Hi, we want our own single-seat, six-axis motion simulator for racing and flying: a Stewart platform, so one moving cockpit on six legs, with wheel, pedals and three screens. Private owners and small sim venues keep asking for one that fits a normal room and arrives ready to drive. We'd build about 40 a year, each to order.

Rate it for 300 kg on the seat. Each axis on its own should give at least ±150 mm of surge and sway, ±100 mm of heave and ±12° of roll, pitch and yaw. I want 0.4 m/s in heave, and 0.35 g sideways without bolting it to the floor. Parked, it gets 2 x 2 m. Moving, it gets 2.5 x 2.5 m under a 2.2 m cellar ceiling. Keep it under 450 kg. It plugs into a 230 V, 10 A socket and should average 260 W. Rider and attendant each need a stop button, and if the mains fails the rider must still be able to get out. It will be CE marked.

It has to take a side-mounted bucket seat, 456 mm across its M8 holes, which are 290 mm apart. The monitors are 32 inch, VESA 100. The wheel base is 106 mm square and 205 mm long, with four M6 holes on 70 x 120 mm, and each pedal has four M5 holes on 44 x 100 mm. People differ, so wheel and pedals must adjust without tools, and the pedals must stay put when someone stamps on the brake with 800 N. We're a sheet-metal and machining shop. Our powder oven takes nothing longer than 1.4 m, and special tooling must stay under €4,000 altogether. Aim for a build cost of €14,000 without seat, screens and controls.

## Design

## What the legs must hold

I estimate the cockpit with its gear at 160 kg, so 460 kg moves. The legs stand 56° from the floor.

- Weight: 460 · 9.81 / (6 · sin 56°) = 0.91 kN per leg.
- 0.35 g sideways: 1.58 kN / (3 · cos 56°) = 0.94 kN more in the worst leg.
- Heave at 0.4 m/s: the legs are steepest at the top, where each needs 0.4 · 0.86 = 0.34 m/s.

## Main choices

| Choice | Taken | Rejected, and why |
|---|---|---|
| Cockpit height | slung, seat floor 341 mm below the upper joints | floor level with the joints: the screens' corners reach 2.0 m at full roll as slung, and would reach 2.33 m under a 2.2 m ceiling |
| Screw lead, 1000 W motor at 3000 rpm | 10 mm: 0.50 m/s, 1.81 kN lasting | 5 mm: 0.25 m/s, too slow. 20 mm: 0.90 kN, less than the weight |
| Motor position | in line with the screw | beside it: a belt drive and a wider leg, to save length that we don't need |
| Legs | built here round bought screws and joints | finished servo cylinders: at an assumed €1,500 each, six take €9,000 of the €14,000 |
| Base rim | three modules, about 1.0 m wide | one closed rim: 1.64 m, too long for the oven |

## One leg, from foot to head

The joints are 1192 mm apart in the level pose. Pitch sets the stroke: at 15° the rear joints move 640 · sin 15° = 166 mm, and the legs need +139 and -136 mm. I give them +190 and -160 mm between polyurethane buffers.

The motor gives 3.2 N m lasting and 6.8 N m peak. With a 10 mm lead at 90% efficiency that is 1.81 and 3.85 kN. A pair of 7201 angular contact bearings takes the thrust. The motor's 4 N m brake holds a parked leg, which stands flatter, carries 0.97 kN and turns the screw back with only 970 N · 10 mm · 0.9 / 2π = 1.4 N m.

An acetal slider with four lobes runs inside the square leg body and stops the nut from turning. Two polymer bushes, 80 mm long together, guide the 30 mm rod. Cardans at both ends would twist a keyed rod, so the rod end has a swivel bearing.

Limit contacts open at -142 and +145 mm. From 0.5 m/s a leg stops in 5 mm of delay and 6.4 mm of braking at 2 g, and the nearer buffer is 18 mm away.

## Keeping the pedals off the legs

Slinging the cockpit puts the pedal box between the front legs. Full travel on several axes at once would bring them together. The controller therefore lets the shares of the six ranges add up to one at most, which by my estimate leaves 65 mm to the legs and bends no cardan beyond 85°. A second processor watches the pose and opens the stop circuit at 1.05. That is the price of the low ceiling.

## Frame and nodes

Two legs meet at each upper node, on bosses 76 mm apart, and bend them opposite ways. A 10 mm rib joins the bosses, and 10 mm plates double the 6 mm sheet behind them. Side tubes of 50 x 6 carry the load round the seat. Dash and side plates form a second weldment, bolted to the cradle with eight M8 screws a side.

The wheel bracket and pedal tray slide between slotted plates and are held by hand levers. Against an 800 N stamp the tray's four levers need 800 / (4 · 0.2) = 1 kN of clamp each, at a friction of 0.2.

## Materials and processes

| Pieces | Material | Process, and what it asks |
|---|---|---|
| Rim, dash and side tubes | S235, 50 mm | bent at one radius of 100 mm, welded, powder coated |
| Decks, node plates, dash plates, screen plates, shifter shelf | S235, 3 to 10 mm | laser, brake; most welded |
| Joint bosses | S235 | turned |
| Housing and ducts | DC01, 1.5 mm | laser, brake |
| Cockpit sheet and shrouds | 5052-H32, 2 to 8 mm | laser, brake; inside radius up to 12 mm |
| Leg body | 6063-T6 | extruded on our one special die, sawn, ends bored to 100 mm so that rod guide and screw line up |
| Foot tube | 6063-T6 | extruded square tube, sawn |
| Foot plate, bearing housing, rod adapter, guides | 6061-T6 | milled or turned, anodised |
| Rod | hardened shaft steel | turned, 15 µm hard chrome |
| Retainer, rod end, spacer | C45 | turned, zinc plated |
| Slider, tip bush | acetal | machined |

At 40 a year nothing else earns a tool but the welding jigs. The leg body does, because 240 a year share the die.

## Power, leads and stops

Six 1000 W motors can ask for 6 kW, and the socket gives 2.3 kW. Four 12 V batteries in series carry the peaks, and a supply limited to 7.5 A recharges them. They also lower the platform level when the mains fails.

Drives, batteries and controller stand in the housing on the base. Two leads from each leg run through a corner duct to keyed plugs, so a leg comes off without opening the housing. One 34 mm conduit hangs in a loop from the housing to the seat floor. The rider's stop button is on the shifter shelf and the attendant's is in a box on the floor lead. Either one stops the drives, and 0.1 s later opens the contactor. With legs at 0.5 m/s the platform can run level at 0.5 / cos 56° = 0.89 m/s; losing that in 0.1 s takes 0.91 g, and the unbolted feet can lift at 0.48 g. A gentler stop would run on for 0.89² / (2 · 0.48 · 9.81) = 0.084 m, past the 65 mm between pedals and legs. So both processors must hold the level speed to 0.4 · 9.81 · 0.1 = 0.39 m/s, and the drives must spread the stop over the full 0.1 s, which takes 20 mm. Neither is in the model yet; once they are, feet and pedal clearance are to be tried from that speed with 300 kg of ballast on the seat.

## Assembly and service

1. Join the three base modules on trestles, fit the electrics and close the housing.
2. Build the legs on the bench, hang the frame from a hoist and screw the legs to its nodes.
3. Lower everything onto the six base bosses, bolt from below, set the base on the floor and level its feet, plug in the leads and fit the ducts.
4. Fit dash gear, pedals, seat, wheel and screens.

To grease a nut, the empty platform is raised until the leg is at +62 mm, where the nipple faces a hole under one shroud half.

## Check against the brief

The model still lacks three changes needed before release: the strengthened joint between back plate and side tubes, the level speed limit with its 0.1 s stop, and a safety chain shown to reach the required performance level.

| Target | Verdict |
|---|---|
| 300 kg | Leg thrust met in the level pose, 0.91 kN of 1.81; tilted and shifted poses to be tested. Frame not met: I estimate 70 MPa at the back plate's weld toes against an endurance limit of 74, so the seam ends are ground smooth and checked on the first frame. Under a rider that margin is too thin: EN 1993-1-9 asks 1.35, so 74 / 1.35 = 55 MPa, and before release the back plate's joint with the side tubes must be strengthened until its toes stay below that; how has to be worked out, as a thicker plate alone would flex less with the floor and could load the seam ends more |
| Ranges, one axis at a time | Met: surge +180/-220, sway ±175, heave +125/-130 mm, roll 14°, pitch 15°, yaw 18° |
| Heave 0.4 m/s | Met: 0.34 m/s needed of 0.50 |
| 0.35 g unbolted | Feet: met. At full rearward surge they lift at (220 · 505 + 460 · 285) / (460 · 1100) = 0.48 g, and the controller allows 0.4 g at most. Legs: to be tested. Even level, with the load centred between the upper joints, the worst leg needs 1.85 kN, just over the 1.81 lasting; the rider sits about 0.2 m lower, and with that or further out the legs may draw further on the 3.85 kN peak |
| Parked 2 x 2 m | Met: 1.65 x 1.80 m, or 1.85 m with the pedals right forward |
| Moving 2.5 x 2.5 x 2.2 m | Met: about 2.25 x 1.9 x 2.0 m with the pedals right forward |
| Under 450 kg | Met on an estimate of 380 kg; to be weighed |
| 230 V, 260 W average | Voltage met. Draw not shown, and doubtful: the monitors can take 3 · 60 = 180 W and the drives' logic 24 · 1.5 = 36 W, which leaves 44 W for six motors that hold the weight, their brakes and the wheel. The motors' holding losses must be worked out, and thriftier monitors or motors chosen if the sum passes 260 W; then the draw is to be tested |
| Stops, mains failure, CE | Circuits provided, but CE not met: firmware is still to be written, and the supervising board has no safety approval yet. It keeps the legs off the rider's feet, so before release the whole chain from encoders to contactor must reach the performance level that the risk assessment sets under ISO 13849-1, if need be with a certified safety controller in the board's place; that level, and the one that the chain reaches, have to be worked out |
| Seat, monitors, wheel, pedals | Met: holes match |
| Adjustment without tools | Met: pedals slide 87 mm, wheel 77 mm |
| Arrives ready to drive | Not shown: at 1.65 x 1.80 m it passes no ordinary door, so how it travels and is put together in the room has to be worked out |
| 800 N on the brake | To be tested: lever clamp |
| Oven 1.4 m | Met: largest weldment 1.2 m |
| Tooling €4,000 | Not costed; one die and the welding jigs, for which quotes are still to be asked |
| €14,000 | Not costed. Own legs, bought joints and folded sheet serve it, but bought parts and shop hours have to be added up before release |

design.py (build123d, millimetres) builds the pieces and their assembly, and ends with product, the parts list, where each made piece names the folder of its shop programs. Its other words: bodies: what moves as one, the first standing still; joins: how the copies of a body hold; joints: a tree, each at 0 in the pose drawn; stops: copies that meet at the end of a range; loops: pins that close a linkage; couples: gears, screws, belts and cables; springs: their two ends; cables: drawn only; order: each copy with the way it comes from, and how far; show: about six seconds of the product at work; beside: lies by the product; carries: the load of its use; yearly: how many are made in a year; spec: the ratings, loads, sizes and flows of such a product; drives: what moves each axis; tools: tool points with their payload; unit: two parts of one bought reducer or screw. Part 1 of 5:

FILE: design.py
"""Six-axis motion simulator: a Stewart platform with six ball screw legs, a slung cockpit and three screens."""

import math
from collections import defaultdict, namedtuple
from functools import cache, cached_property

from build123d import *


# ---------------------------------------------------------------- sizes
# Places on the three-sided frames are given as q (out from the centre along an azimuth), t (across it) and z.
CORNERS = (-90, 30, 150)  # azimuths of the base's corners
SIDES = (-30, 90, 210)  # azimuths of its long sides, and of the three upper nodes
FRONT, RIGHT, REAR, LEFT = CORNERS[0], *SIDES
BEND_RADIUS = {1.5: 1.5, 2: 2, 3: 4, 4: 5, 5: 6.5, 6: 9, 8: 12}  # inside, by thickness
CLEAR = {3: 3.4, 4: 4.5, 5: 5.5, 6: 6.6, 8: 9, 12: 13}  # clearance holes, by thread
CLINCH_HOLE = {5: 6.4, 6: 8.7, 8: 10.5}
STUD_D, STUD_L = 5, 16  # self-clinching earth studs, whose heads sink flush into the sheet
DOWEL_D, DOWEL_L, DOWEL_AT, DOWEL_HOLE = 4, 12, 11, 7  # a dowel clocks each fixed cardan hub: its distance from the axis, and the depth of its holes
PANEL_PLAY, SLIDE_PLAY = 0.5, 0.4  # round a fitting's thread in a wall; on each side of what slides between two plates, which its levers draw in
LEAD_IN, DRIVER_HOLE, UNIT_GAP = 0.5, 11, 0.1
TUBE_D, TUBE_BEND, CAP_LIP, CAP_RIB = 50, 100, 2, 0.5  # a cap's ribs are squeezed in the bore
RIM_WALL, FRAME_WALL, SIDE_TUBE_WALL = 2.5, 4, 6  # of the base's tubes, the dash tube and the side tubes

# Hexapod
LOWER_Q, LOWER_T, LOWER_Z = 840, 85, 138
UPPER_Q, UPPER_T, UPPER_Z = 640, 38, 1128
RETRACT, EXTEND = 160, 190
# The ranges are those of one axis at a time. In a combined pose the controller lets the shares of the ranges add up to one at most:
# then no cardan bends more than 85 degrees, the pedal box stays 65 mm clear of the legs, and no leg reaches a limit switch.
# The legs' strokes alone do not keep it so. A second processor works the pose out from the encoders, in service too, and opens the stop circuit if the shares pass 1.05:
# the legs then stop with the pedal box 30 mm clear. Beyond that it allows only the level creep down to the lower limits, where the platform parks.
# The controller limits level acceleration to 0.4 g, at which all feet stay down with the rated load, unless the base is anchored to the floor
RANGES = {"surge": (-220, 180), "sway": (-175, 175), "heave": (-130, 125), "roll": (-14, 14), "pitch": (-15, 15), "yaw": (-18, 18)}
SCREW_LEAD, MOTOR_RPM, MOTOR_NM, MOTOR_PEAK_NM, SCREW_EFFICIENCY = 10, 3000, 3.2, 6.8, 0.9  # the drives limit the peak

# Base
RIM_Z, RIM_CORNER_T = 63, 168
BOSS_D, BOSS_HOLE, BOSS_FOOT_Z, BOSS_RECESS = 37.8, 38, 30, 2
DECK_Z, DECK_T, DECK_VENT_Q, DECK_VENT_T, DECK_VENT_PITCH = 65, 4, (455, 520), -150, 85
SPLICE_T, SPLICE_W, SPLICE_BOLT_T, SPLICE_BOLT_Q = 8, 84, 25, (222, 380)
SPLICE_HEAD, SPLICE_HEAD_BOLTS = (410, 480, 112), ((524, 25), (524, 95))  # the head lies along both ends of the rim: its neck, its shoulder and its half width
FOOT_Q, FOOT_T = 785, 130
FOOT_BOSS_D, FOOT_BOSS_H, FOOT_BOSS_HOLE, INNER_FOOT_Q, PAD_BACK = 30, 24, 30.2, 445, ((740, 80), (712, 100))
ANCHOR_AT = (740, 140)  # holes for M12 floor anchors
FOOT_D, FOOT_H, FOOT_STUD_Z = 50, 22, 55
CASE_T, CASE_Z, CASE_SIDE_Q, CASE_END_Q, CASE_FLANGE = 1.5, 335, 415, 454, 28
CASE_SCREW_Q, CASE_FOOT_T, LID_SCREW, LID_SEAM, LID_SEAM_SCREW, SKIRT_SCREW_T, SKIRT_SCREW_Z = 438, (-90, 0, 90), (420, 76), 0.5, (25, 305), 45, 87
PORT_THREAD_D, PORT_T, PORT_Z, LOUVRE_T, LOUVRE_Z, LOUVRE_SIZE = 50, 135, 110, -172, (188, 292), (48, 16)
MAINS_D, CONDUIT_D, CONDUIT_THREAD, LID_HOLE_Q, LID_HOLE_T, LID_NOTCH, CASE_TOP_FLANGE = 24, 34, 40, 422, -170, 48, 62
PORT_D, CONDUIT_HOLE = PORT_THREAD_D + PANEL_PLAY, CONDUIT_THREAD + PANEL_PLAY
DUCT_T, DUCT_NOSE_Q, DUCT_NOSE_Z, DUCT_ARCH_W, DUCT_ARCH_Z, DUCT_SCREW_Q, DUCT_SCREW_T = 45, 742, 238, 60, 140, (490, 705), 60
GLAND_THREAD, GLAND_SIZES = 20, {20: (24, 9, 26), 50: (57, 14, 46)}  # by thread: across flats, length of the thread, height
PANEL_NUTS = {20: (24, 4), 40: (46, 6), 50: (60, 7)}  # by thread: across flats and height
FITTING_THREAD_L, FITTING_L, FITTING_COLLAR, CONDUIT_GRIP, ELBOW_R = 18, 28, 6, 14, 32  # the conduit's fittings, from the face on which they sit
SWITCH_THREAD, SWITCH_Z, SWITCH_NECK, SWITCH_BODY, SWITCH_STUDS = 22, 205, 10, (56, 50), (16, 16)  # body: width and depth; studs: offset and length
SWITCHES = {CORNERS[1]: "Battery isolator", CORNERS[2]: "Main switch"}
LEADS = {"Motor": (13, -1, 92), "Signal": (9, 1, 127)}  # diameter, side of the leg's foot, height of the socket in the duct
SOCKET_T, SOCKET_TAIL, SOCKET_NOSE, PLUG_THREAD, PLUG_GRIP, PLUG_L = 22, 16, 18, 23, 10, 68  # M23 connectors
FLEX_L = 40  # the least length over which a lead flexes between two bodies
LEAD_Z, LANES, CABLE_CLAMP, CABLE_CLAMP_Q, CABLE_CLAMP_SCREW = 76, (6.5, 20), (78, 14, 21), 660, 32  # lanes: t of a leg's inner and outer lead
OPERATOR_AT, OPERATOR_BOX, OPERATOR_BUTTON_X = (-1760, 160), (120, 70, 52), 28  # it lies at the far end of the floor lead

# Inside the base
TRAY_T, TRAY_END_Q, TRAY_STUD, WALL_STUD = 4, 420, (375, 150), (441, 65)
TRAY_Z = DECK_Z + TRAY_T
BATTERY, POLE_AT, STRAP_T, STRAP_W, STRAP_FOOT, STRAP_SCREW, STRAP_PAD = (166, 175, 125), (60, 45), 2, 40, 28, 18, 3
DRIVE, DRIVE_Q, DRIVE_T, DRIVE_EARS = (100, 44, 150), 330, 55, 58
GEAR_Q = 300  # supply, rail and board stand on this line along the three sides
SUPPLY, SUPPLY_EARS, EAR_T = (127, 295, 41), 157, 2
BRAKE_GEAR = {"Brake chopper": (-128, (110, 70, 50)), "Brake resistor": (128, (185, 60, 30))}  # t and size; they lie on each side of the board
BRAKE_EAR = 8  # from the end of the case to its screw
RAIL_L, RAIL_EARS = 480, 230  # 35 mm top-hat rail, EN 60715
RAIL_GEAR = {"Breaker": (200, 36, 70), "Mains filter": (157, 45, 75), "Control supply": (113, 40, 100), "Battery guard": (82, 17.5, 70), "Safety relay": (60, 22.5, 112),
             "Enable relay": (36, 22.5, 70), "Bus terminals": (-33, 110, 60), "Contactor": (-125, 70, 88), "Battery fuse": (-190, 56, 66)}  # t, width, height
BOARD, BOARD_R, BOARD_HOLE_X, BOARD_HOLE_Y, BOARD_LIFT = (140, 80, 1.6), 3, 65, 35, 10
BOARD_PLUGS = {"supply": (48, 30), "stop": (48, -30), "drives": (-48, 30), "USB": (-50, -18)}

# Leg
HUB_D, HUB_L, FORK_DEPTH, FORK_GAP, EAR_W, PIN_D = 32, 42, 22, 21, 13, 8
HUB_THREAD = HUB_L - FORK_DEPTH  # tapped through
BODY_W, BODY_WALL, BODY_R, PORT_XY, BODY_SHOULDER = 104, 3, 4, 44.5, (31, 36, 7)  # the shoulder: from, to and its wall
HUB_SEAT_D = HUB_D + 0.1
REGISTER_D, REGISTER_H, REGISTER_PLAY = 100, 3.5, 0.05  # bored in both ends of the extrusion, it lines the rod's guide up with the screw
PORT_THREAD, MOTOR_THREAD, ADAPTER_THREAD, SENSOR_THREAD, SHROUD_THREAD = 22, 16, 14, 10, 9
FOOT_TUBE_W, FOOT_TUBE_WALL, SPIGOT_H, SPIGOT_PLAY, FOOT_SPIGOT_R = 100, 2, 3, 1, 26  # the play takes up the tolerance of the tube as extruded
FOOT_PLATE_Z, FOOT_TUBE_Z, FOOT_HUB_D, FOOT_SEAT_Z, FOOT_SINK_D, TIE_SEAT_Z, GLAND_AT = 57, 69, 40, 62, 20, 63, (18, 30)
TIE_Z, TIE_L, TIE_POCKET, TIE_POCKET_R = 54, 290, 17, 6
MOTOR_W, MOTOR_L, MOTOR_Z, MOTOR_FLANGE, MOTOR_PILOT, MOTOR_PCD, MOTOR_SHAFT = 80, 155, 235, 8, 70, 90, (19, 35)  # 80 mm servo flange
PILOT_D, PILOT_DEPTH, MOTOR_OUTLET = MOTOR_PILOT + 0.04, 4, (15, 5)  # the leads are fast in the motor, and leave it in line with the glands
LANTERN_W, LANTERN_R, LANTERN_BORE, LANTERN_TOP_Z, KEY_HOLE_D = 78, 6, 56, 303, 10
HOUSING_Z, BODY_Z, GUIDE_Z, GUIDE_T, GUIDE_SINK, VENT_D = 306, 329, 807, 12, (11, 6.5), 8
COUPLING_D, COUPLING_L, COUPLING_HUB, SPIDER_BORE, CLAMP_X, CLAMP_SEAT = 40, 49, 18, 18, 14, 4
COUPLING_Z = MOTOR_Z + MOTOR_SHAFT[1] - COUPLING_HUB  # each shaft ends flush with its hub, short of the spider
SCREW_END_Z, KEY_HOLE_Z = COUPLING_Z + COUPLING_L - COUPLING_HUB, (COUPLING_Z + COUPLING_HUB / 2, COUPLING_Z + COUPLING_L - COUPLING_HUB / 2)
MOTOR_KEY, SCREW_KEY, SCREW_KEY_Z = (6, 25, 2.5), (3, 14, 1.2), SCREW_END_Z + 2  # DIN 6885: width, length and height above the shaft
THRUST_Z, THRUST_BORE, THRUST_D, THRUST_W, THRUST_SHOULDER = 311, 12, 32, 20, 26  # a pair of 7201
RETAINER_D, RETAINER_T, RETAINER_PCD, RETAINER_NIP = 58, 6, 46, 0.2  # it stands off the housing, so that it always presses the outer rings
RETAINER_SINK_D, RETAINER_SEAT_Z = 8, 307.5  # its screws come up through the lantern
SCREW_D, JOURNAL_D, TIP_L, TIP_GAP, LOCK_NUT_H = 16, 10, 12, 2, 8  # the gap is left under the tip bush even if the upper buffer is gone
NUT_D, NUT_L, NUT_COLLAR, NUT_FLANGE_D, NUT_FLANGE_T, NUT_PCD = 28, 57, 7, 48, 10, 38  # ball nut 1610, DIN 69051
NUT_HOLES = (45, 90, 135, 225, 270, 315)
NUT_Z, BUFFER_D, BUFFER_FACE = 350 + RETRACT, 36, 1.5  # a steel face spreads the nut's collar over the whole lower buffer
NIPPLE_ANGLE, NIPPLE_THREAD, NIPPLE_L, GREASE_HOLE_D, GREASE_HOLE_X = 292.5, 5.5, 9, 12, 20
GREASE_STROKE = 62  # the stroke at which the nipple faces the hole, which a solid band of the shroud covers
SLIDER_T, SLIDER_LOBE, SLIDER_R, SLIDER_PLAY, SLIDER_FLOAT, NUT_SEAT_D = 20, 56, 7, 0.8, 0.15, NUT_D + 0.1
ADAPTER_D, ADAPTER_L, ADAPTER_SEAT, ADAPTER_WEB, ADAPTER_BORE, ADAPTER_FLATS = 48, 73, 48, 6, 20, 36
ROD_D, ROD_BORE, ROD_PITCH, ROD_THREAD, RELIEF_D, RELIEF_W = 30, 22, 1.5, 28, 30.6, 4
SLEEVE_D, SLEEVE_BORE, SLEEVE_SPIGOT, SLEEVE_FLANGE_D, SLEEVE_FLANGE_T, SLEEVE_PCD, SLEEVE_TOP_Z = 44, 34, 42, 68, 6, 56, 900
BUSH_L, BUSH_FLOAT, ROD_WAY = 40, 0.3, ROD_D + 1  # two bushes lie between the guide plate and the sleeve's lip
BUSH_PRESS, BUSH_PLAY = 0.04, 0.1  # pressed in, a bush's bore closes to D11, which leaves room for the rod's chrome
SWIVEL_D, SWIVEL_W, SWIVEL_GAP, SWIVEL_LIP, ROD_END_L = 28, 12, 2, 4, 40  # bearing 3001
SPANNER_HOLE, SPANNER_DEPTH, SPANNER_Z = 5, 3.5, 10  # for a hook spanner, under the bellows
SENSOR_Y, STEM_D, STEM_WAY, STEM_FOOT, STEM_TIP = 42.5, 6, 8.5, 8, 10  # the limit switch is a stem that passes through the slider; its tip stands in the guide plate
MAGNET, MAGNET_STUD, MAGNET_X = (10, 4.5), 7, 10
LIMITS = (-142, 145)  # strokes at which the switch opens; a leg stops from full speed within 12 mm, short of its buffer
BELLOWS_D, BELLOWS_ROOT, BELLOWS_WALL, BELLOWS_FOLDS, BELLOWS_CUFF, BELLOWS_GRIP, BELLOWS_Z = 70, 48, 1.5, 17, 13, 43, 882
SHROUD_T, SHROUD_W, SHROUD_Z, SHROUD_TIPS = 2, 108.4, (55, 820), ((22, 32), (25, 66))  # tips: angle and length
SHROUD_SCREW_Y, SHROUD_SCREW_Z, SHROUD_HOOK_HOLE = 36, (315, 550, 785), (80, 40)  # it hangs by that hole for coating
SHROUD_LATTICE = [
    [(66, 34), (130, 2), (66, -24)], [(116, 41), (210, 41), (218, 33), (168, 15)], [(100, -41), (218, -41), (167, -15)],
    [(203, -2), (240, 11), (293, -41), (278, -41)], [(268, 21), (322, 41), (351, 41), (351, -41), (331, -41)],
    [(377, 41), (400, 41), (448, -14), (377, -41)], [(433, 41), (571, 41), (571, 33), (475, -3)],
    [(495, -26), (571, 4), (571, -41), (508, -41)], [(597, 16), (659, 41), (702, 20), (608, -41), (597, -41)],
    [(660, -41), (806, -41), (806, -26), (732, 8)], [(760, 26), (788, 41), (806, 41), (806, 3)]]
SHROUD_SIDE_LATTICE = [
    [(66, -41), (66, 28), (125, -41)], [(95, 41), (192, 41), (158, -35)], [(215, 41), (283, 41), (293, 22), (194, -28)],
    [(232, -41), (330, -41), (304, 0)], [(648, 41), (776, 41), (683, -24)], [(712, -41), (806, -41), (806, 26)],
    [(332, 41), (418, 41), (372, -38)], [(392, -41), (482, -41), (438, 38)], [(458, 41), (538, 41), (500, -36)], [(522, -41), (632, -41), (590, 41)]]

# Upper frame. On the sloping plates t runs across and v up the slope, from the top
SLOPE, SLOPE_Q, SLOPE_Z, PLATE_T = 28, 590, 1195, 6
NODE_BOSS_D, NODE_SPIGOT_D, NODE_BORE, NODE_WASHER = 38, 23.8, 12.2, (25.4, 3.4)
NODE_RIB_T, NODE_RIB_H = 10, 28  # it is welded between the two bosses of a node, whose legs bend them opposite ways
DOUBLER_T, DOUBLER_V = 10, (-4, -122)  # it ties the rear bosses to both side tubes
DASH_Z, DASH_Q, DASH_FRONT_Y, DASH_END_T, DASH_BACK_Y = 1222, 582, -826, 120, -455
DASH_TOP_Z, DASH_TOP_T, DASH_UNDER_Z, DASH_UNDER_T = 1245, 4, 1192, 5
DASH_HORN = [(590, -230), (590, 100), (556, 100), (556, -70), (520, -110), (480, -168)]  # q and t: the underside runs on under the tube, and the side plate is welded to it
DASH_SLOT_W, DASH_SLOT_X, DASH_SLOT_Y, DASH_SCREW = 10, (152, 172), (-690, -600), (315, -495)  # slots for cable ties; a screw closes a spare mounting point
DASH_HOLE_D, DASH_SIDE_HOLE, DASH_FRONT_HOLE, DASH_STUD = 30, (165, -490), (-62, -785), (-278, -475)
PLUG_HOLE_D, DASH_NECK = 44, 12  # a moulded IEC 60320 plug passes the side holes; at the front it passes the window, and its lead slips through a neck
DASH_WINDOW, DASH_HATCH = (57, -765, -530), (52, -745, -560)  # half width, front and back: the wheel base sinks into the one, a hand reaches the plugs through the other
DASH_UNITS = {"USB hub": ((-105, -685), (60, 140, 26), (0, 50)), "Amplifier": ((105, -690), (80, 150, 36), (0, 55)),
              "Power strip": ((0, -495), (200, 50, 36), (70, 0))}  # place, size and one of two screws
OUTLET_PITCH, USB_PITCH, SOCKET_DEPTH, OUTLET_ROOM = 46, 30, 3, 75  # an IEC 60320 C14 plug stands 50 mm out of its outlet and needs 18 more to go in
LOOM_D, CLIP_T, CLIP_W, CLIP_REACH, PLATE_CLIP, DASH_CLIP = 25, 1, 15, 24, (0, 1), (-239, -468)  # the clips' bolts: in the side plate's grid, and in the dash
FLOOR_Z, FLOOR_T, FLOOR_Q, FLOOR_BOLT_Q, FLOOR_FLANGE_Q, FLOOR_FRONT_Y, FLOOR_LIP = 787, 5, 368, 343, 325, -385, (24, 125)
FLOOR_BOLT_T, BACK_BOLT_T = range(-180, 136, 45), range(-70, 71, 28)
CONDUIT_AT, ELBOW_AZIMUTH, FLOOR_STUD = (-283, -105), 80, (-262, -40)
SIDE_TUBE_T, SIDE_TUBE_V, SIDE_TUBE_SPREAD, SIDE_TUBE_SUNK = 118, -25, 0.2, 8
WEB_T, WEB_EDGE, WEB_TUBE_V = 10, [(70, -17), (-150, -17), (-150, -34), (18, -205)], (-205, -30)  # the web doubles the side plate under both nodes
WEB_BOLTS = [(-126, -38), (-95, -66), (-58, -103), (-36, -125), (3, -165), (16, -88), (68, -110), (75, -184)]
SIDE_NOSE, SIDE_WAIST, SIDE_FOOT_T = (-163, -24), (-125, -185), -200
TOE_T, TOE_H, TOE_R = -220, 6, 60  # under the dash the side plate runs out in a slim toe, which eases the end of its seam
BACK_FOOT_T, BACK_ARCH_V, BACK_ARCH_R, BACK_TOE_V = 85, -395, 40, -448  # an arch on each side of the back plate's foot runs out in a slim toe along the side tube
SIDE_WINDOWS = [[(-120, -72), (-62, -130), (-100, -170)], [(-95, -292), (-48, -425), (-140, -425)]]
GRID_AT, GRID_PITCH, GRID_ANGLE, GRID_SIZE = (-98, -198), 60, -15, 4  # a triangular grid of holes for accessories
HOOD_T, HOOD_W, HOOD_V, HOOD_OUT, HOOD_BOLTS = 2, 330, 52, 85, [(-55, 20), (55, 20)]
ARM_T, ARM_BOLTS = 84, [(622, 1168), (634, 1200)]
ARM_OUTLINE = [(629, 1140), (742, 1319), (662, 1754), (620, 1754), (620, 1414), (633, 1414), (633, 1398), (649, 1385), (649, 1245), (616, 1215), (598, 1185), (590, 1152)]
ARM_WINDOW = [(674, 1325), (716, 1342), (686, 1485), (674, 1472)]
BRACKET_T, SEAT_X, SEAT_BOLT_Y, SEAT_BOLT_Z, SEAT_FOOT_X, SEAT_FOOT_Y, LAP_ANCHOR = 8, 228, (-130, 160), 900, 185, (-140, 10, 160), (120, 835)  # seat bolts: M8, 290 apart
BRACKET_SLOT_W, BRACKET_SLOT_Z = 18, 841  # the slot stands clear of the bend
# Sections of the seat: back (y, z), rim (y, z), half width, padding
SEAT_ROWS = [((-265, 915), (-272, 1040), 212, 112), ((-215, 885), (-222, 1062), 232, 150), ((-120, 862), (-115, 1068), 242, 130), ((10, 836), (0, 1072), 245, 85),
             ((150, 822), (85, 1085), 245, 62), ((255, 862), (135, 1102), 245, 62), ((310, 985), (178, 1135), 245, 58), ((360, 1125), (235, 1215), 240, 55),
             ((403, 1265), (285, 1305), 245, 52), ((424, 1385), (284, 1398), 262, 52), ((435, 1465), (318, 1468), 248, 52), ((446, 1535), (372, 1537), 172, 50),
             ((460, 1610), (388, 1613), 150, 50), ((467, 1685), (403, 1688), 125, 48), ((463, 1735), (420, 1737), 78, 34), ((454, 1754), (436, 1755), 32, 14)]
SHOULDER_X, SHOULDER_Z, LAP_SLOT, BUCKLE, BUCKLE_LEAN, BUCKLE_BELTS = 62, 1480, (120, 975), (0, -90, 1128), 25, (58, -32)
BELT_W, BELT_T, ANCHOR_T, ANCHOR_L, ADJUSTER = 48, 2, 4, 46, (56, 8, 28)
SHELF_T, SHELF_Z, SHELF_BOLTS = 6, 1005, [(20, -262), (95, -262), (58, -300)]
SHIFTER_AT, HANDBRAKE_AT, STOP_AT = (340, -186), (430, -80), (325, -55)
SHIFTER_HOLES, HANDBRAKE_HOLES, STOP_HOLES = [(-28, -30), (28, 30)], [(0, -40), (0, 40)], [(-20, 0), (20, 0)]

# Pedal box
CHEEK_X, CHEEK_T, CHEEK_Z, CHEEK_FOLD_Y, CHEEK_FLANGE, CHEEK_BOLT_IN = 202, 5, 780, -725, 50, 32
CHEEK_OUTLINE = [(-857, 1226), (-1060, 989), (-1060, 812), (-1047, 795), (-1047, 775), (-815, 775), (-815, 795), (-720, 892), (-720, 1190), (-826, 1190)]
CHEEK_WINDOWS = [[(-930, 1100), (-858, 1190), (-785, 1118), (-785, 1100)], [(-1036, 968), (-1036, 985), (-955, 1076), (-940, 1070), (-940, 968)],
                 [(-920, 975), (-920, 1080), (-808, 1080), (-895, 975)]]
CHEEK_SLOT_Y, CHEEK_SLOT_Z, CHEEK_TOP_BOLT_Y, BRACE_BOLT_Y = ((-1038, -945), (-915, -828)), range(811, 937, 25), (-795, -762), (-1030, -980, -930, -880, -832)
WING_WINDOWS = [[(34, 1158), (84, 1158), (34, 1115)], [(50, 1100), (135, 1100), (135, 1158), (118, 1158)], [(158, 1158), (232, 1158), (158, 1098)], [(34, 1078), (118, 1078), (34, 1002)]]
WING_SLOTS, WING_BOLT_S = [((222, 1112), (268, 1153)), ((125, 1025), (180, 1074))], (55, 170, 285)
PEDAL_TRAY_Z, PEDAL_TRAY_T, PEDAL_LEVER_Y, PEDAL_LEVER_Z, BRACE_T = 858, 6, (-962, -845), 836, 4
PEDAL_Y, PEDAL_HOLES = -850, [(-22, -55), (22, -55), (-22, 45), (22, 45)]
PEDALS = {"Throttle pedal": (-120, 56, 150, 214), "Brake pedal": (0, 72, 122, 238), "Clutch pedal": (113, 62, 118, 238)}  # x, pad width, pad length, height

# Wheel, speakers and screens
UPRIGHT_X, UPRIGHT_T, UPRIGHT_W, UPRIGHT_BOLT_X, UPRIGHT_FOOT_Y = 84, 5, 56, 120, (-765, -660, -555)
UPRIGHT_OUTLINE = [(-500, 1754), (-516, 1754), (-754, 1484), (-835, 1262), (-860, 1238), (-860, 1200), (-852, 1200), (-852, 1233), (-837, 1248), (-500, 1248)]
UPRIGHT_WINDOWS = [[(-538, 1668), (-600, 1592), (-538, 1534)], [(-614, 1576), (-686, 1500), (-534, 1500)], [(-766, 1380), (-802, 1280), (-766, 1280)]]
UPRIGHT_EDGE_SLOTS = [((-540, 1696), (-594, 1635)), ((-618, 1608), (-684, 1533))]
UPRIGHT_SLOT_Y, UPRIGHT_SLOT_Z, WHEEL_LEVER_Y, WHEEL_LEVER_Z = ((-730, -652), (-628, -545)), range(1322, 1473, 30), (-705, -597), 1412
WHEEL_NUT_Z = [WHEEL_LEVER_Z + 20 * k for k in range(3)]  # against the rows of slots they set the wheel from 30 mm lower to 10 mm higher, in steps of 10
WHEEL_AT, WHEEL_TILT, WHEEL_BASE, WHEEL_SCREWS, WHEEL_BRACKET_T = (0, -737, 1307), 8, (106, 205), [(x, s) for x in (-35, 35) for s in (45, 165)], 6
WHEEL_D, WHEEL_REACH, COLUMN_D, COLUMN_END = 330, 525, 48, 440
SPEAKER_AT, SPEAKER_FOOT_X, SPEAKER_FOOT_Y, STAND_T = (253, -632, 1320), 15, -600, 4
SCREEN_Y, SCREEN_Z, SCREEN_HALF, SCREEN_T, SCREEN_SEAM, SCREEN_FLANGE = -502, 1619, 215, 3, 2.5, 90
SCREEN_X, MID_ANGLE, OUTER_Q, OUTER_L, EAR_ANGLE = 268, 31, 628, 512, 30
SCREEN_ROW_V, SCREEN_BOLT_V, ARM_BOLT_S, TAB_BOLTS = (20, 50, 80, 110, 140), (50, 80), (160, 185), [(36, 18), (20, 53), (20, 110), (20, 166), (36, 192)]
MID_LINK_S, OUTER_LINK_S, LINK_V, SHELF_BOLT_S, SHELF_BOLT_IN, SCREEN_CABLE_IN = 180, 400, 27, (130, 270, 410), 50, 42
MITRE_SCREW_S, MITRE_SCREW_IN, MITRE_EDGE = 40, (30, 62), 14  # a strap joins the flanges across each outer fold
SADDLE, SADDLE_AT, SADDLE_SCREW, SADDLE_OUT, SCREEN_LEADS = (40, 22, 18), (138, -193), 12, 11, ((7, 4), (5, -5))  # a screen's mains and video lead: diameter, and height in the saddle
VESA, VESA_T, VESA_S = 100, 6, 256  # VESA MIS-D 100
MONITOR_W, MONITOR_H, MONITOR_R, MONITOR_DEPTH = 722, 412, 1800, (10, 56, 76)  # to the hump, the back and the face
CENTRE_LATTICE = [[(-45, 189), (45, 189), (0, 168)], [(0, 140), (68, 110), (68, 98), (0, 68), (-68, 98), (-68, 110)], [(-45, 26), (45, 26), (0, 46)]]
CENTRE_SIDE_LATTICE = [[(150, 189), (240, 189), (240, 175), (163, 145), (150, 150)], [(181, 130), (240, 156), (240, 68)], [(162, 124), (150, 116), (150, 84), (218, 62)],
                       [(150, 66), (150, 26), (242, 26)], [(68, 179), (68, 131), (24, 155)], [(68, 79), (68, 35), (24, 57)]]
MID_LATTICE = [[(55, 172), (102, 189), (55, 189)], [(36, 131), (120, 145), (105, 170), (36, 148)], [(34, 84), (106, 79), (122, 125), (34, 112)], [(38, 68), (88, 65), (66, 24)],
               [(88, 26), (128, 26), (148, 62), (104, 64)], [(122, 79), (161, 77), (198, 137), (142, 127)], [(162, 150), (208, 158), (228, 189), (180, 189)],
               [(186, 76), (243, 70), (234, 145), (222, 142)], [(250, 162), (282, 167), (282, 189), (246, 189)], [(253, 146), (282, 151), (282, 68), (260, 69)],
               [(203, 56), (246, 52), (248, 26), (218, 26)], [(263, 50), (282, 49), (282, 26), (264, 26)]]
OUTER_LATTICE = {
    1: [[(48, 189), (116, 189), (116, 152), (58, 166)], [(18, 148), (42, 142), (56, 78), (18, 72)], [(62, 140), (116, 126), (116, 88), (76, 84)],
        [(18, 52), (62, 60), (74, 26), (18, 26)], [(86, 64), (116, 70), (116, 26), (96, 26)], [(220, 189), (258, 135), (220, 130)], [(241, 189), (295, 189), (280, 140)],
        [(312, 189), (340, 189), (350, 166), (300, 146)], [(358, 189), (448, 189), (370, 166)], [(293, 125), (362, 148), (380, 108)], [(382, 150), (440, 168), (408, 104)],
        [(425, 100), (478, 182), (478, 88)], [(218, 110), (268, 110), (235, 26), (218, 26)], [(283, 106), (328, 26), (252, 26)], [(310, 100), (392, 84), (355, 26)],
        [(425, 80), (476, 70), (476, 26), (450, 26)]],
    -1: [[(18, 26), (72, 26), (62, 62), (18, 50)], [(90, 26), (116, 26), (116, 74), (80, 66)], [(18, 68), (58, 80), (44, 128), (18, 122)], [(76, 85), (116, 94), (116, 142), (62, 131)],
         [(46, 150), (116, 163), (116, 189), (34, 189)], [(214, 26), (235, 26), (258, 108), (214, 108)], [(252, 26), (338, 26), (276, 104)], [(300, 102), (358, 30), (385, 88)],
         [(412, 84), (450, 26), (474, 26), (474, 72)], [(212, 125), (252, 125), (212, 182)], [(268, 130), (284, 189), (228, 189)], [(288, 121), (378, 112), (352, 145)],
         [(294, 144), (338, 162), (324, 189), (302, 189)], [(398, 108), (415, 175), (366, 152)], [(354, 166), (425, 189), (342, 189)], [(414, 104), (474, 94), (468, 182)]]}
KEYBOARD_S, KEYBOARD_Q, KEYBOARD_TILT, KEYBOARD_L, KEYBOARD_T = 270, 551, 45, 195, 3
KEYBOARD_WINDOWS = [[(10, 26), (88, 26), (28, 116), (10, 88)], [(102, 40), (136, 100), (62, 152), (44, 128)], [(116, 26), (192, 26), (150, 84)], [(146, 118), (174, 168), (78, 168)]]


# ---------------------------------------------------------------- places
UP, DOWN = Vector(0, 0, 1), Vector(0, 0, -1)


def sin(degrees):
    return math.sin(math.radians(degrees))


def cos(degrees):
    return math.cos(math.radians(degrees))


def tan(degrees):
    return math.tan(math.radians(degrees))


def polar(q, t, z, azimuth):
    return Vector(q * cos(azimuth) - t * sin(azimuth), q * sin(azimuth) + t * cos(azimuth), z)


def corner(q1, azimuth1, q2, azimuth2, z=0):
    """Where two sides meet that lie q1 and q2 from the centre."""
    return polar(q1, (q2 - q1 * cos(azimuth2 - azimuth1)) / sin(azimuth2 - azimuth1), z, azimuth1)


def level(z):
    return Plane.XY.offset(z)


def facing(q, azimuth, t=0, z=0):
    """An upright plane that looks out along the azimuth; its x is t and its y is z."""
    return Plane(polar(q, t, z, azimuth), x_dir=polar(0, 1, 0, azimuth), z_dir=polar(1, 0, 0, azimuth))


def radial(t, azimuth):
    """An upright plane along the azimuth that looks toward -t; its x is q and its y is z."""
    return Plane(polar(0, t, 0, azimuth), x_dir=polar(1, 0, 0, azimuth), z_dir=polar(0, -1, 0, azimuth))


def slope(azimuth):
    """The outer face of a node's sloping plate; its x is t and its y is v."""
    return Plane(polar(SLOPE_Q, 0, SLOPE_Z, azimuth), x_dir=polar(0, 1, 0, azimuth), z_dir=polar(cos(SLOPE), 0, -sin(SLOPE), azimuth))


def on(plane, points, out=0):
    return [plane.from_local_coords((x, y, out)) for x, y in points]


def spot(point, way=UP, x_dir=None):
    return Plane(point, x_dir=x_dir, z_dir=way).location


def across(v):
    return Vector(-v.X, v.Y, v.Z)


def mirrored(place):
    """The place on the other side of the machine for a symmetric piece, or for a piece's mirror image."""
    plane = Plane(place)
    return spot(across(plane.origin), across(plane.z_dir), -across(plane.x_dir))


def flipped(points):
    return [across(p) if isinstance(p, Vector) else (-p[0], p[1]) for p in points]


def both(points):
    """The points, and their mirror images in the opposite order: half an outline gives the whole."""
    return list(points) + flipped(points)[::-1]


def box(x0, x1, y0, y1):
    return [(x0, y0), (x1, y0), (x1, y1), (x0, y1)]


def circle(pcd, angles=(45, 135, 225, 315)):
    return [(pcd / 2 * cos(a), pcd / 2 * sin(a)) for a in angles]


def square(half):
    return box(-half, half, -half, half)


def side_grid(column, row):
    return tuple(at + GRID_PITCH * (column * part(GRID_ANGLE) + row * part(GRID_ANGLE - 60)) for at, part in zip(GRID_AT, (cos, sin)))


Leg = namedtuple("Leg", "lower upper way frame hub node_pin")


def hexapod():
    """Each base corner sends a leg to each of the two nearest nodes."""
    for azimuth in CORNERS:
        for hand in (1, -1):
            node = azimuth + 60 * hand
            lower, upper = polar(LOWER_Q, LOWER_T * hand, LOWER_Z, azimuth), polar(UPPER_Q, -UPPER_T * hand, UPPER_Z, node)
            way, hub = (upper - lower).normalized(), -slope(node).z_dir
            yield Leg(lower, upper, way, Plane(lower, x_dir=way.cross(UP), z_dir=way), hub, way.cross(hub).normalized())


LEGS = list(hexapod())
LEG_L = (LEGS[0].upper - LEGS[0].lower).length
_, NODE_V, NODE_OUT = slope(RIGHT).to_local_coords(LEGS[0].upper)
NODE_BOSS_L = NODE_OUT - HUB_L
ADAPTER_Z = NUT_Z + NUT_COLLAR + NUT_FLANGE_T
ROD_Z, ROD_END_Z = ADAPTER_Z + ADAPTER_SEAT, LEG_L - HUB_L - SWIVEL_GAP - ROD_END_L
SWIVEL_Z = LEG_L - HUB_L - SWIVEL_GAP - SWIVEL_LIP - SWIVEL_W
ROD_L = SWIVEL_Z - ROD_Z
TIP_Z = GUIDE_Z - SPIGOT_H - (ADAPTER_L - ADAPTER_SEAT) + TIP_GAP
RETAINER_Z = BODY_Z + SPIGOT_H
BELLOWS_L = SWIVEL_Z + SWIVEL_W - 2 - BELLOWS_Z
RIM_SIDE_Q = LOWER_Q * cos(60) + RIM_CORNER_T * sin(60)
MID_FACE = Plane((SCREEN_X, SCREEN_Y, SCREEN_Z), x_dir=(cos(MID_ANGLE), sin(MID_ANGLE), 0), z_dir=(sin(MID_ANGLE), -cos(MID_ANGLE), 0))
MID_L = (OUTER_Q - MID_FACE.origin.dot(polar(1, 0, 0, RIGHT))) / cos(MID_ANGLE - RIGHT)
OUTER_FACE = Plane(MID_FACE.from_local_coords((MID_L, 0, 0)), x_dir=polar(0, 1, 0, RIGHT), z_dir=polar(1, 0, 0, RIGHT))
CENTRE_FACE = facing(-SCREEN_Y, FRONT, z=SCREEN_Z)
WHEEL_FRAME = Plane(WHEEL_AT, x_dir=(-1, 0, 0), z_dir=(0, cos(WHEEL_TILT), sin(WHEEL_TILT)))
WHEEL_TOP = Plane(WHEEL_FRAME.from_local_coords((0, WHEEL_BASE[0] / 2, 0)), x_dir=(1, 0, 0), z_dir=WHEEL_FRAME.y_dir)
BUCKLE_FACE = Plane(BUCKLE, x_dir=(1, 0, 0), z_dir=(0, -cos(BUCKLE_LEAN), sin(BUCKLE_LEAN)))
LAP_FACE = Plane((SEAT_X + BRACKET_T, *LAP_ANCHOR), x_dir=UP, z_dir=(1, 0, 0))
SHOULDER_FACE = Plane(on(slope(REAR), HOOD_BOLTS[:1], -PLATE_T)[0], x_dir=slope(REAR).y_dir, z_dir=-slope(REAR).z_dir)
CLIP_FACES = [Plane(across(on(slope(RIGHT), [side_grid(*PLATE_CLIP)], -PLATE_T)[0]), x_dir=across(slope(RIGHT).x_dir), z_dir=-slope(LEFT).z_dir),
              Plane((*DASH_CLIP, DASH_UNDER_Z + DASH_UNDER_T), x_dir=(-1, 0, 0), z_dir=UP)]
ELBOW_FACE = Plane((*CONDUIT_AT, FLOOR_Z - FLOOR_T), x_dir=polar(1, 0, 0, ELBOW_AZIMUTH), z_dir=DOWN)
WING_FACE = Plane((CHEEK_X, CHEEK_FOLD_Y, 0), x_dir=polar(0, 1, 0, RIGHT), z_dir=polar(1, 0, 0, RIGHT))


# ---------------------------------------------------------------- sketches, sheet metal, tube and turned work
def polygon(points, radius=0, coves=()):
    """A closed outline, its corners rounded. coves: (corner, radius) for single corners."""
    area = sum(a[0] * b[1] - b[0] * a[1] for a, b in zip(points, [*points[1:], points[0]]))
    with BuildSketch() as sketch:
        Polygon(*(points if area > 0 else points[::-1]), align=None)
        if radius:
            fillet(sketch.vertices(), radius)
        for point, cove in coves:
            fillet(sketch.vertices().sort_by_distance((*point, 0))[0], cove)
    return sketch.sketch


class Wall(namedtuple("Wall", "plane outline windows holes slots radius window_radius coves", defaults=((), (), (), 0, 3, ()))):
    """A flat wall with its cut-outs. The metal lies on the plane's +z side. holes: (diameter, points); slots: (width, pairs of points)."""

    def flat(self, points):
        return [tuple(self.plane.to_local_coords(p))[:2] if isinstance(p, Vector) else p for p in points]

    def face(self):
        with BuildSketch() as sketch:
            add(polygon(self.flat(self.outline), self.radius, self.coves))
            if self.windows:
                add([polygon(self.flat(window), self.window_radius).face() for window in self.windows], mode=Mode.SUBTRACT)
            for diameter, points in self.holes:
                with Locations(*self.flat(points)):
                    Circle(diameter / 2, mode=Mode.SUBTRACT)
            for width, pairs in self.slots:
                for a, b in map(self.flat, pairs):
                    SlotCenterPoint(((a[0] + b[0]) / 2, (a[1] + b[1]) / 2), b, width, mode=Mode.SUBTRACT)
        return sketch.sketch.face()


Bend = namedtuple("Bend", "parent child start along onward inward angle spans")


class Sheet:
    """A piece of sheet metal: a first wall, and flanges bent from it. It is built in the first wall's own frame; place is where that stands."""

    def __init__(self, thickness, first):
        self.thickness, self.radius, self.plane = thickness, BEND_RADIUS.get(thickness), first.plane
        self.place, self.first, self.flanges, self.drilled = first.plane.location, first, [], []

    def flange(self, wall, parent=0, relief=False):
        """Bends a wall from another, along the line where their planes meet. With relief the other wall runs on beside the bend."""
        self.flanges.append((wall, parent, relief))
        return len(self.flanges)

    def middle(self, wall):
        return wall.face().moved(self.place.inverse() * wall.plane.offset(self.thickness / 2).location)

    @cached_property
    def formed(self):
        """The walls' middle faces, cut back to where the bends begin, and the bends."""
        walls = [self.middle(self.first)]
        return walls, [self.bend(walls, *flange) for flange in self.flanges]

    def bend(self, walls, wall, parent, relief):
        faces = [walls[parent], self.middle(wall)]
        normals, centres = [f.normal_at() for f in faces], [f.center() for f in faces]
        along = normals[0].cross(normals[1]).normalized()
        toward = along.cross(normals[0])
        line = centres[0] + toward * ((centres[1] - centres[0]).dot(normals[1]) / toward.dot(normals[1]))
        ways = [along.cross(n) * math.copysign(1, along.cross(n).dot(c - line)) for n, c in zip(normals, centres)]
        angle = (-ways[0]).get_angle(ways[1])
        inward = (ways[1] - ways[0] * ways[1].dot(ways[0])).normalized()
        along = inward.cross(ways[0])
        starts = [line + way * ((self.radius + self.thickness / 2) * tan(angle / 2)) for way in ways]

        def strip(k, a, b, deep, back=0):
            return Face(Wire.make_polygon([starts[k] + along * s - ways[k] * d for s, d in ((a, -back), (b, -back), (b, deep), (a, deep))]))

        def chords(k):
            cut = faces[k].intersect(Edge.make_line(starts[k] - along * 2000, starts[k] + along * 2000))
            return [sorted((Vector(v) - line).dot(along) for v in edge.vertices()) for edge in ShapeList(cut).edges()]

        spans = sorted((max(a, c), min(b, d)) for a, b in chords(0) for c, d in chords(1) if min(b, d) - max(a, c) > 1)
        gap = self.thickness
        cuts = [strip(0, -2000, 2000, 200)]
        if relief:
            cuts = [cut for a, b in spans for cut in (strip(0, a, b, 60), strip(0, a - gap, a, 60, gap / 2), strip(0, b, b + gap, 60, gap / 2))]
        walls[parent] = faces[0].cut(*cuts).faces().sort_by(SortBy.AREA)[-1]
        walls.append(faces[1].cut(strip(1, -2000, 2000, 200)).face())
        return Bend(parent, len(walls) - 1, starts[0], along, -ways[0], inward, angle, spans)

    def drill(self, points, way, diameter, countersink=0):
        """Holes that are drilled after cutting and bending: tapped, countersunk, or to a close size. The points lie on the face where the drill enters."""
        for point in points:
            at = self.plane.to_local_coords(point)
            self.drilled.append((at, self.plane.to_local_coords(point + way) - at, diameter, countersink))
        return self

    def solid(self):
        half, (walls, bends) = self.thickness / 2, self.formed
        with BuildPart() as part:
            for face in walls:
                extrude(face.translate(face.normal_at() * -half), self.thickness, dir=face.normal_at())
            for bend in bends:
                axis = Axis(bend.start + bend.inward * (self.radius + half), bend.along)
                for a, b in bend.spans:
                    section = [bend.start + bend.along * s + bend.inward * d for s, d in ((a, -half), (b, -half), (b, half), (a, half))]
                    revolve(Face(Wire.make_polygon(section)), axis, bend.angle)
            for diameter, countersink in {hole[2:] for hole in self.drilled}:
                with Locations(*[spot(at, -way) for at, way, *size in self.drilled if size == [diameter, countersink]]):
                    if countersink:
                        CounterSinkHole(diameter / 2, countersink / 2, self.thickness + 0.5, 90)
                    else:
                        Hole(diameter / 2, self.thickness + 0.5)
        return part.part


def mirror_image(piece):
    with BuildPart() as part:
        add(piece)
        mirror(about=Plane.YZ, mode=Mode.REPLACE)
    return part.part


def bent_tube(points, wall):
    """Frame tube along straight runs, bent at each inner point."""
    with BuildPart() as part:
        with BuildLine() as path:
            FilletPolyline(*points, radius=TUBE_BEND)
        with BuildSketch(Plane(points[0], z_dir=points[1] - points[0])):
            Circle(TUBE_D / 2)
            Circle(TUBE_D / 2 - wall, mode=Mode.SUBTRACT)
        sweep(path=path.wire())
    return part.part


def turned(outside, inside=None):
    """A round piece about z from its outside and its bore, each a list of (diameter, z) from the bottom up."""
    inside = inside or [(0, outside[0][1]), (0, outside[-1][1])]
    with BuildPart() as part:
        with BuildSketch(Plane.XZ):
            add(polygon([(d / 2, z) for d, z in [*outside, *inside[::-1]]]))
        revolve(axis=Axis.Z)
    return part.part


def shaft(diameter, z0, z1, lead=LEAD_IN):
    return [(diameter - 2 * lead, z0), (diameter, z0 + lead), (diameter, z1 - lead), (diameter - 2 * lead, z1)]


def bore(diameter, z0, z1):
    return shaft(diameter, z0, z1, -LEAD_IN)[:1] + [(diameter, z0 + LEAD_IN), (diameter, z1 - LEAD_IN), (diameter + 2 * LEAD_IN, z1)]


def ring(inner, outer, z0, z1):
    return turned([(outer, z0), (outer, z1)], [(inner, z0), (inner, z1)])


def holes_at(points, z, diameter, depth, way=UP):
    """Blind holes into the face at height z, which looks along way."""
    with BuildPart() as part:
        with Locations(*[spot((x, y, z), way) for x, y in points]):
            Cylinder(diameter / 2, depth, align=(Align.CENTER, Align.CENTER, Align.MAX))
    return part.part


ON = (Align.CENTER, Align.CENTER, Align.MIN)


def dowel_bore(x, y, z, way=UP):
    """A reamed blind hole that ends in the drill's point."""
    with BuildPart() as part:
        add(holes_at([(x, y)], z, DOWEL_D, DOWEL_HOLE, way))
        with Locations(spot(Vector(x, y, z) - way * DOWEL_HOLE, -way)):
            Cone(DOWEL_D / 2, 0, 0.3 * DOWEL_D, align=ON)
    return part.part


# ---------------------------------------------------------------- base
def rim_path():
    """One of the three modules: the corner that points forward, out to the middle of both long sides."""
    return both([polar(RIM_SIDE_Q, -CAP_LIP, 0, RIGHT), polar(LOWER_Q, RIM_CORNER_T, 0, FRONT)])


def make_rim_tube():
    with BuildPart() as part:
        add(bent_tube(rim_path(), RIM_WALL))
        with Locations(*both([polar(LOWER_Q, LOWER_T, 0, FRONT)])):
            Cylinder(BOSS_HOLE / 2, 2 * TUBE_D, mode=Mode.SUBTRACT)
    return part.part


def hub_seat(hole, bottom, seat):
    """The bore of a boss that carries a cardan: the screw's hole, and a recess for the hub."""
    return [(hole, bottom), (hole, seat), (HUB_SEAT_D, seat), *bore(HUB_SEAT_D, seat, seat + BOSS_RECESS)[2:]]


def cardan_boss(outside, inside):
    with BuildPart() as part:
        add(turned(outside, inside))
        add(dowel_bore(DOWEL_AT, 0, inside[1][1]), mode=Mode.SUBTRACT)
    return part.part


RIM_BOSS_L = LOWER_Z - HUB_L - BOSS_FOOT_Z


def rim_boss_profile():
    return shaft(BOSS_D, 0, RIM_BOSS_L + BOSS_RECESS, 1), hub_seat(CLEAR[12], 0, RIM_BOSS_L)


def make_rim_boss():
    return cardan_boss(*rim_boss_profile())


def foot_boss_profile():
    return shaft(FOOT_BOSS_D, 0, FOOT_BOSS_H), [(12, 0), (12, FOOT_BOSS_H)]


def make_foot_boss():
    return turned(*foot_boss_profile())


def splice_bolts(azimuth, hands=(-1, 1), z=0):
    """Those that also hold the equipment tray."""
    return [polar(q, hand * SPLICE_BOLT_T, z, azimuth) for q in SPLICE_BOLT_Q for hand in hands]


def splice_head_bolts(azimuth, hands=(-1, 1), z=0):
    return [polar(q, hand * t, z, azimuth) for q, t in SPLICE_HEAD_BOLTS for hand in hands]


def end_wall_screws(z):
    return [polar(CASE_SCREW_Q, t, z, FRONT) for t in CASE_FOOT_T]


def duct_screws(z):
    return [polar(q, DUCT_SCREW_T, z, FRONT) for q in DUCT_SCREW_Q]

def cable_clamp_screws(z):
    return both([polar(CABLE_CLAMP_Q, CABLE_CLAMP_SCREW, z, FRONT)])


def deck_nose(edge):
    """The corner of a plate that lies in the rim, edge from the tube's centre line."""
    centre = corner(LOWER_Q - TUBE_BEND, FRONT, RIM_SIDE_Q - TUBE_BEND, RIGHT)
    return [centre + polar(TUBE_BEND - edge, 0, 0, a) for a in (RIGHT, RIGHT - 30, FRONT)]


CORNER_FEET, ANCHOR_HOLES = both([polar(FOOT_Q, FOOT_T, 0, FRONT)]), (CLEAR[12], both([polar(*ANCHOR_AT, 0, FRONT)]))


@cache
def base_deck():
    edge = TUBE_D / 2 + 0.1
    outline = [polar(60, -1, 0, RIGHT), polar(RIM_SIDE_Q - edge, -1, 0, RIGHT), *deck_nose(edge)]
    inner, outer = DECK_VENT_Q
    vents = []
    for k in range(9):  # triangles that point in and out by turns
        t, half, (base, tip) = DECK_VENT_T - k * DECK_VENT_PITCH / 2, DECK_VENT_PITCH * 0.36, (inner, outer) if k % 2 else (outer, inner)
        vents.append([polar(q, t + s, 0, RIGHT) for q, s in ((base, half), (base, -half), (tip, 0))])
    bay = [polar(110, -50, 0, RIGHT), polar(370, -50, 0, RIGHT), corner(370, RIGHT, 405, FRONT)]
    t, (length, *_) = BRAKE_GEAR["Brake resistor"]
    tips = [polar(BATTERY[1] + STRAP_SCREW, 0, 0, RIGHT), polar(GEAR_Q + length / 2 + BRAKE_EAR, -t, 0, RIGHT)]  # of the tray's screws that lie outside the bay
    holes = [(CLEAR[8], both([*splice_bolts(RIGHT, [-1]), *splice_head_bolts(RIGHT, [-1]), *tips])), ANCHOR_HOLES]
    deck = Sheet(DECK_T, Wall(level(DECK_Z - DECK_T), both(outline), [both(bay), *vents, *map(flipped, vents)], holes, window_radius=4))
    return deck.drill(end_wall_screws(DECK_Z) + both(duct_screws(DECK_Z)) + cable_clamp_screws(DECK_Z), DOWN, 4)


def make_base_deck():
    return base_deck().solid()


@cache
def corner_pad():
    """It takes the load of two legs from the rim to two feet."""
    edge = TUBE_D / 2
    outline = [*[polar(q, t, 0, FRONT) for q, t in PAD_BACK], corner(PAD_BACK[-1][0], FRONT, RIM_SIDE_Q - edge, RIGHT), *deck_nose(edge)]
    return Sheet(SPLICE_T, Wall(level(DECK_Z - DECK_T - SPLICE_T), both(outline), holes=[(FOOT_BOSS_HOLE, CORNER_FEET), ANCHOR_HOLES]))


def make_corner_pad():
    return corner_pad().solid()


@cache
def splice_plate():
    """It joins two decks, and its head carries the rim's bending across their seam."""
    top, (neck, shoulder, half) = DECK_Z - DECK_T, SPLICE_HEAD
    side = [(SPLICE_BOLT_Q[0] - 20, SPLICE_W / 2), (neck, SPLICE_W / 2), (shoulder, half), (RIM_SIDE_Q - TUBE_D / 2 - 1, half)]
    outline = both([polar(q, t, 0, REAR) for q, t in side])
    plate = Sheet(SPLICE_T, Wall(level(top - SPLICE_T), outline, holes=[(FOOT_BOSS_HOLE, [polar(INNER_FOOT_Q, 0, 0, REAR)])], radius=8))
    return plate.drill(splice_bolts(REAR, z=top) + splice_head_bolts(REAR, z=top), DOWN, 8)


def make_splice_plate():
    return splice_plate().solid()


def tray_screws(z):
    """Where each unit is screwed to the equipment tray."""
    return {"drives": [polar(DRIVE_Q + s * DRIVE_EARS, h * DRIVE_T, z, a) for a in CORNERS for h in (1, -1) for s in (-1, 1)],
            "supply": [polar(GEAR_Q + s * 45, h * SUPPLY_EARS, z, LEFT) for s in (-1, 1) for h in (-1, 1)],
            "brake": [polar(GEAR_Q + s * (size[0] / 2 + BRAKE_EAR), t, z, RIGHT) for t, size in BRAKE_GEAR.values() for s in (-1, 1)],
            "rail": [polar(GEAR_Q, h * RAIL_EARS, z, REAR) for h in (-1, 1)],
            "strap": [polar(BATTERY[k % 2] + STRAP_SCREW, 0, z, 90 * k) for k in range(4)],
            "board": [polar(GEAR_Q + s * BOARD_HOLE_Y, h * BOARD_HOLE_X, z, RIGHT) for s in (-1, 1) for h in (-1, 1)]}


def skirt_screws(azimuth, q):
    return [polar(q, t, SKIRT_SCREW_Z, azimuth) for t in (-SKIRT_SCREW_T, SKIRT_SCREW_T)]


@cache
def equipment_tray():
    side = CASE_SIDE_Q - CASE_T
    outline = [corner(TRAY_END_Q, a, side, a + turn) for a in CORNERS for turn in (-60, 60)]
    holes = [(CLEAR[8], [p for a in SIDES for p in splice_bolts(a)]), (STUD_D, [polar(*TRAY_STUD, 0, REAR)])]
    tray = Sheet(TRAY_T, Wall(level(DECK_Z), outline, holes=holes))
    for azimuth in SIDES:
        tray.flange(Wall(facing(side - TRAY_T, azimuth), box(-70, 70, DECK_Z, SKIRT_SCREW_Z + 12)))
        tray.drill(skirt_screws(azimuth, side), polar(-1, 0, 0, azimuth), 4)
    for unit, points in tray_screws(TRAY_Z).items():
        tray.drill(points, DOWN, 3 if unit == "board" else 4)
    return tray


def make_equipment_tray():
    return equipment_tray().solid()


def lid_screws(azimuth, z, hands=(-1, 1)):
    return [polar(LID_SCREW[0], hand * LID_SCREW[1], z, azimuth) for hand in hands]


@cache
def end_wall():
    half, top = corner(CASE_END_Q, FRONT, CASE_SIDE_Q - CASE_T - 0.5, RIGHT).X - 1, CASE_Z - CASE_T
    w, h = LOUVRE_SIZE
    windows = [box(LOUVRE_T - w / 2, LOUVRE_T + w / 2, z - h / 2, z + h / 2) for z in LOUVRE_Z]
    sockets = both([(SOCKET_T, z) for *_, z in LEADS.values()])
    ports = [(PORT_D, both([(PORT_T, PORT_Z)])), (GLAND_THREAD + PANEL_PLAY, sockets), (SWITCH_THREAD + PANEL_PLAY, [(PORT_T, SWITCH_Z)])]
    sheet = Sheet(CASE_T, Wall(facing(CASE_END_Q - CASE_T, FRONT), box(-half, half, DECK_Z, top), windows, ports, window_radius=1))
    foot, head = (box(-half + 2, half - 2, -CASE_END_Q, width - CASE_END_Q) for width in (CASE_FLANGE, CASE_TOP_FLANGE))
    sheet.flange(Wall(level(DECK_Z), foot, holes=[(CLEAR[4], end_wall_screws(0)), (STUD_D, [polar(*WALL_STUD, 0, FRONT)])]))
    holes = [(CLINCH_HOLE[5], lid_screws(FRONT, 0)), (DRIVER_HOLE, end_wall_screws(0)), (CONDUIT_HOLE, both([polar(LID_HOLE_Q, LID_HOLE_T, 0, FRONT)]))]
    sheet.flange(Wall(level(top - CASE_T), head, holes=holes))
    return sheet


def make_end_wall():
    return end_wall().solid()


@cache
def housing_cover():
    """Half of the lid, folded down into the long side. A notch lets it lift off past the conduit's fitting."""
    front, back, rear = (corner(CASE_END_Q, end, CASE_SIDE_Q, side) for end, side in ((FRONT, RIGHT), (CORNERS[1], RIGHT), (CORNERS[1], REAR)))
    holes = [(CLEAR[5], [*lid_screws(FRONT, 0, [1]), *lid_screws(CORNERS[1], 0), LID_SEAM_SCREW])]
    notch = [(LID_NOTCH, [[polar(q, LID_HOLE_T, 0, CORNERS[1]) for q in (LID_HOLE_Q, CASE_END_Q + 10)]])]
    cover = Sheet(CASE_T, Wall(level(CASE_Z - CASE_T), [(LID_SEAM, -CASE_END_Q), front, back, rear, (LID_SEAM, CASE_SIDE_Q)], holes=holes, slots=notch))
    cover.flange(skirt(RIGHT, CASE_Z))
    return cover


def skirt(azimuth, top):
    half = (corner(CASE_END_Q, FRONT, CASE_SIDE_Q, RIGHT) - polar(CASE_SIDE_Q, 0, 0, RIGHT)).length
    return Wall(facing(CASE_SIDE_Q - CASE_T, azimuth), box(-half, half, DECK_Z + 0.5, top), holes=[(CLEAR[4], skirt_screws(azimuth, 0))])


def make_housing_cover_right():
    return housing_cover().solid()


def make_housing_cover_left():
    return mirror_image(make_housing_cover_right())


@cache
def rear_cover():
    """The third long side. Its flange carries the back of the lid, and has a tongue under the seam."""
    (x, y), ledge = LID_SEAM_SCREW, CASE_SIDE_Q - CASE_FLANGE
    cover = Sheet(CASE_T, skirt(REAR, CASE_Z - CASE_T))
    outline = both([(225, CASE_SIDE_Q), (225, ledge), (x + 50, ledge), (x + 15, y - 15)])
    cover.flange(Wall(level(CASE_Z - 2 * CASE_T), outline, holes=[(CLINCH_HOLE[5], both([LID_SEAM_SCREW]))]), relief=True)
    return cover


def make_housing_cover_rear():
    return rear_cover().solid()


def canopy_plane():
    """The underside of a corner duct's canopy; its y runs up the slope from the nose."""
    rise = Vector(0, DUCT_NOSE_Q - CASE_END_Q, CASE_Z - CASE_T - DUCT_NOSE_Z)
    return Plane(polar(DUCT_NOSE_Q, 0, DUCT_NOSE_Z - CASE_T, FRONT), x_dir=(1, 0, 0), z_dir=Vector(1, 0, 0).cross(rise)), rise.length


@cache
def duct_canopy():
    plane, length = canopy_plane()
    nose = DUCT_T + 1
    canopy = Sheet(CASE_T, Wall(plane, both([(nose, -2), (nose, 12), (corner(CASE_END_Q, FRONT, CASE_SIDE_Q, RIGHT).X, length - 1)])))
    arch = [((0, DECK_Z - DUCT_ARCH_W), (0, DUCT_ARCH_Z - DUCT_ARCH_W / 2))]
    canopy.flange(Wall(facing(DUCT_NOSE_Q - CASE_T, FRONT), box(-nose, nose, DECK_Z + 0.5, DUCT_NOSE_Z), slots=[(DUCT_ARCH_W, arch)]))
    return canopy


def make_duct_canopy():
    return duct_canopy().solid()


@cache
def duct_wall():
    plane, length = canopy_plane()
    back, front = CASE_END_Q + 1, DUCT_NOSE_Q - CASE_T
    outline = [(back, DECK_Z), (front, DECK_Z), (front, DUCT_NOSE_Z - 5), *on(plane, [(0, 5), (0, length - 1.1)])]
    sheet = Sheet(CASE_T, Wall(radial(DUCT_T, FRONT), outline))
    sheet.flange(Wall(level(DECK_Z), box(DUCT_T - CASE_T, DUCT_T + CASE_FLANGE, -front, -back), holes=[(CLEAR[4], duct_screws(0))]))
    return sheet


def make_duct_wall_right():
    return duct_wall().solid()


def make_duct_wall_left():
    return mirror_image(make_duct_wall_right())


@cache
def battery_strap():
    """A cross that lies over the four batteries and holds them on every side."""
    half, top, (x, y) = STRAP_W / 2, BATTERY[2] + STRAP_PAD, (size + STRAP_PAD + STRAP_T for size in BATTERY[:2])
    strap = Sheet(STRAP_T, Wall(level(top), both([(half, -y), (half, -half), (x, -half), (x, half), (half, half), (half, y)])))
    for k, screw in enumerate(tray_screws(0)["strap"]):
        azimuth, side = 90 * k, BATTERY[k % 2] + STRAP_PAD
        leg = strap.flange(Wall(facing(side, azimuth), box(-half, half, 0, top + STRAP_T)))
        strap.flange(Wall(level(0), [polar(q, t, 0, azimuth) for q, t in box(side, side + STRAP_FOOT, -half, half)], holes=[(CLEAR[4], [screw])]), leg)
    return strap


def make_battery_strap():
    return battery_strap().solid()


def make_controller_board():
    with BuildPart() as part:
        with BuildSketch():
            RectangleRounded(*BOARD[:2], BOARD_R)
            with GridLocations(2 * BOARD_HOLE_X, 2 * BOARD_HOLE_Y, 2, 2):
                Circle(3.2 / 2, mode=Mode.SUBTRACT)
        extrude(amount=BOARD[2])
    return part.part


# ---------------------------------------------------------------- leg
FOOT_SPIGOT_D, BODY_SPIGOT_D = FOOT_TUBE_W - 2 * FOOT_TUBE_WALL - SPIGOT_PLAY, REGISTER_D - REGISTER_PLAY
NIPPLE_Z = NUT_Z + NUT_COLLAR + NUT_FLANGE_T / 2
GREASE_HOLE = Vector(GREASE_HOLE_X, -BODY_W / 2, NIPPLE_Z + GREASE_STROKE - BODY_Z)
PORTS, GLANDS = square(PORT_XY), both([GLAND_AT])


def shroud_screws(out, heights=SHROUD_SCREW_Z):
    return [(Vector(hand * out, -hand * SHROUD_SCREW_Y, z), Vector(hand, 0, 0)) for hand in (1, -1) for z in heights]
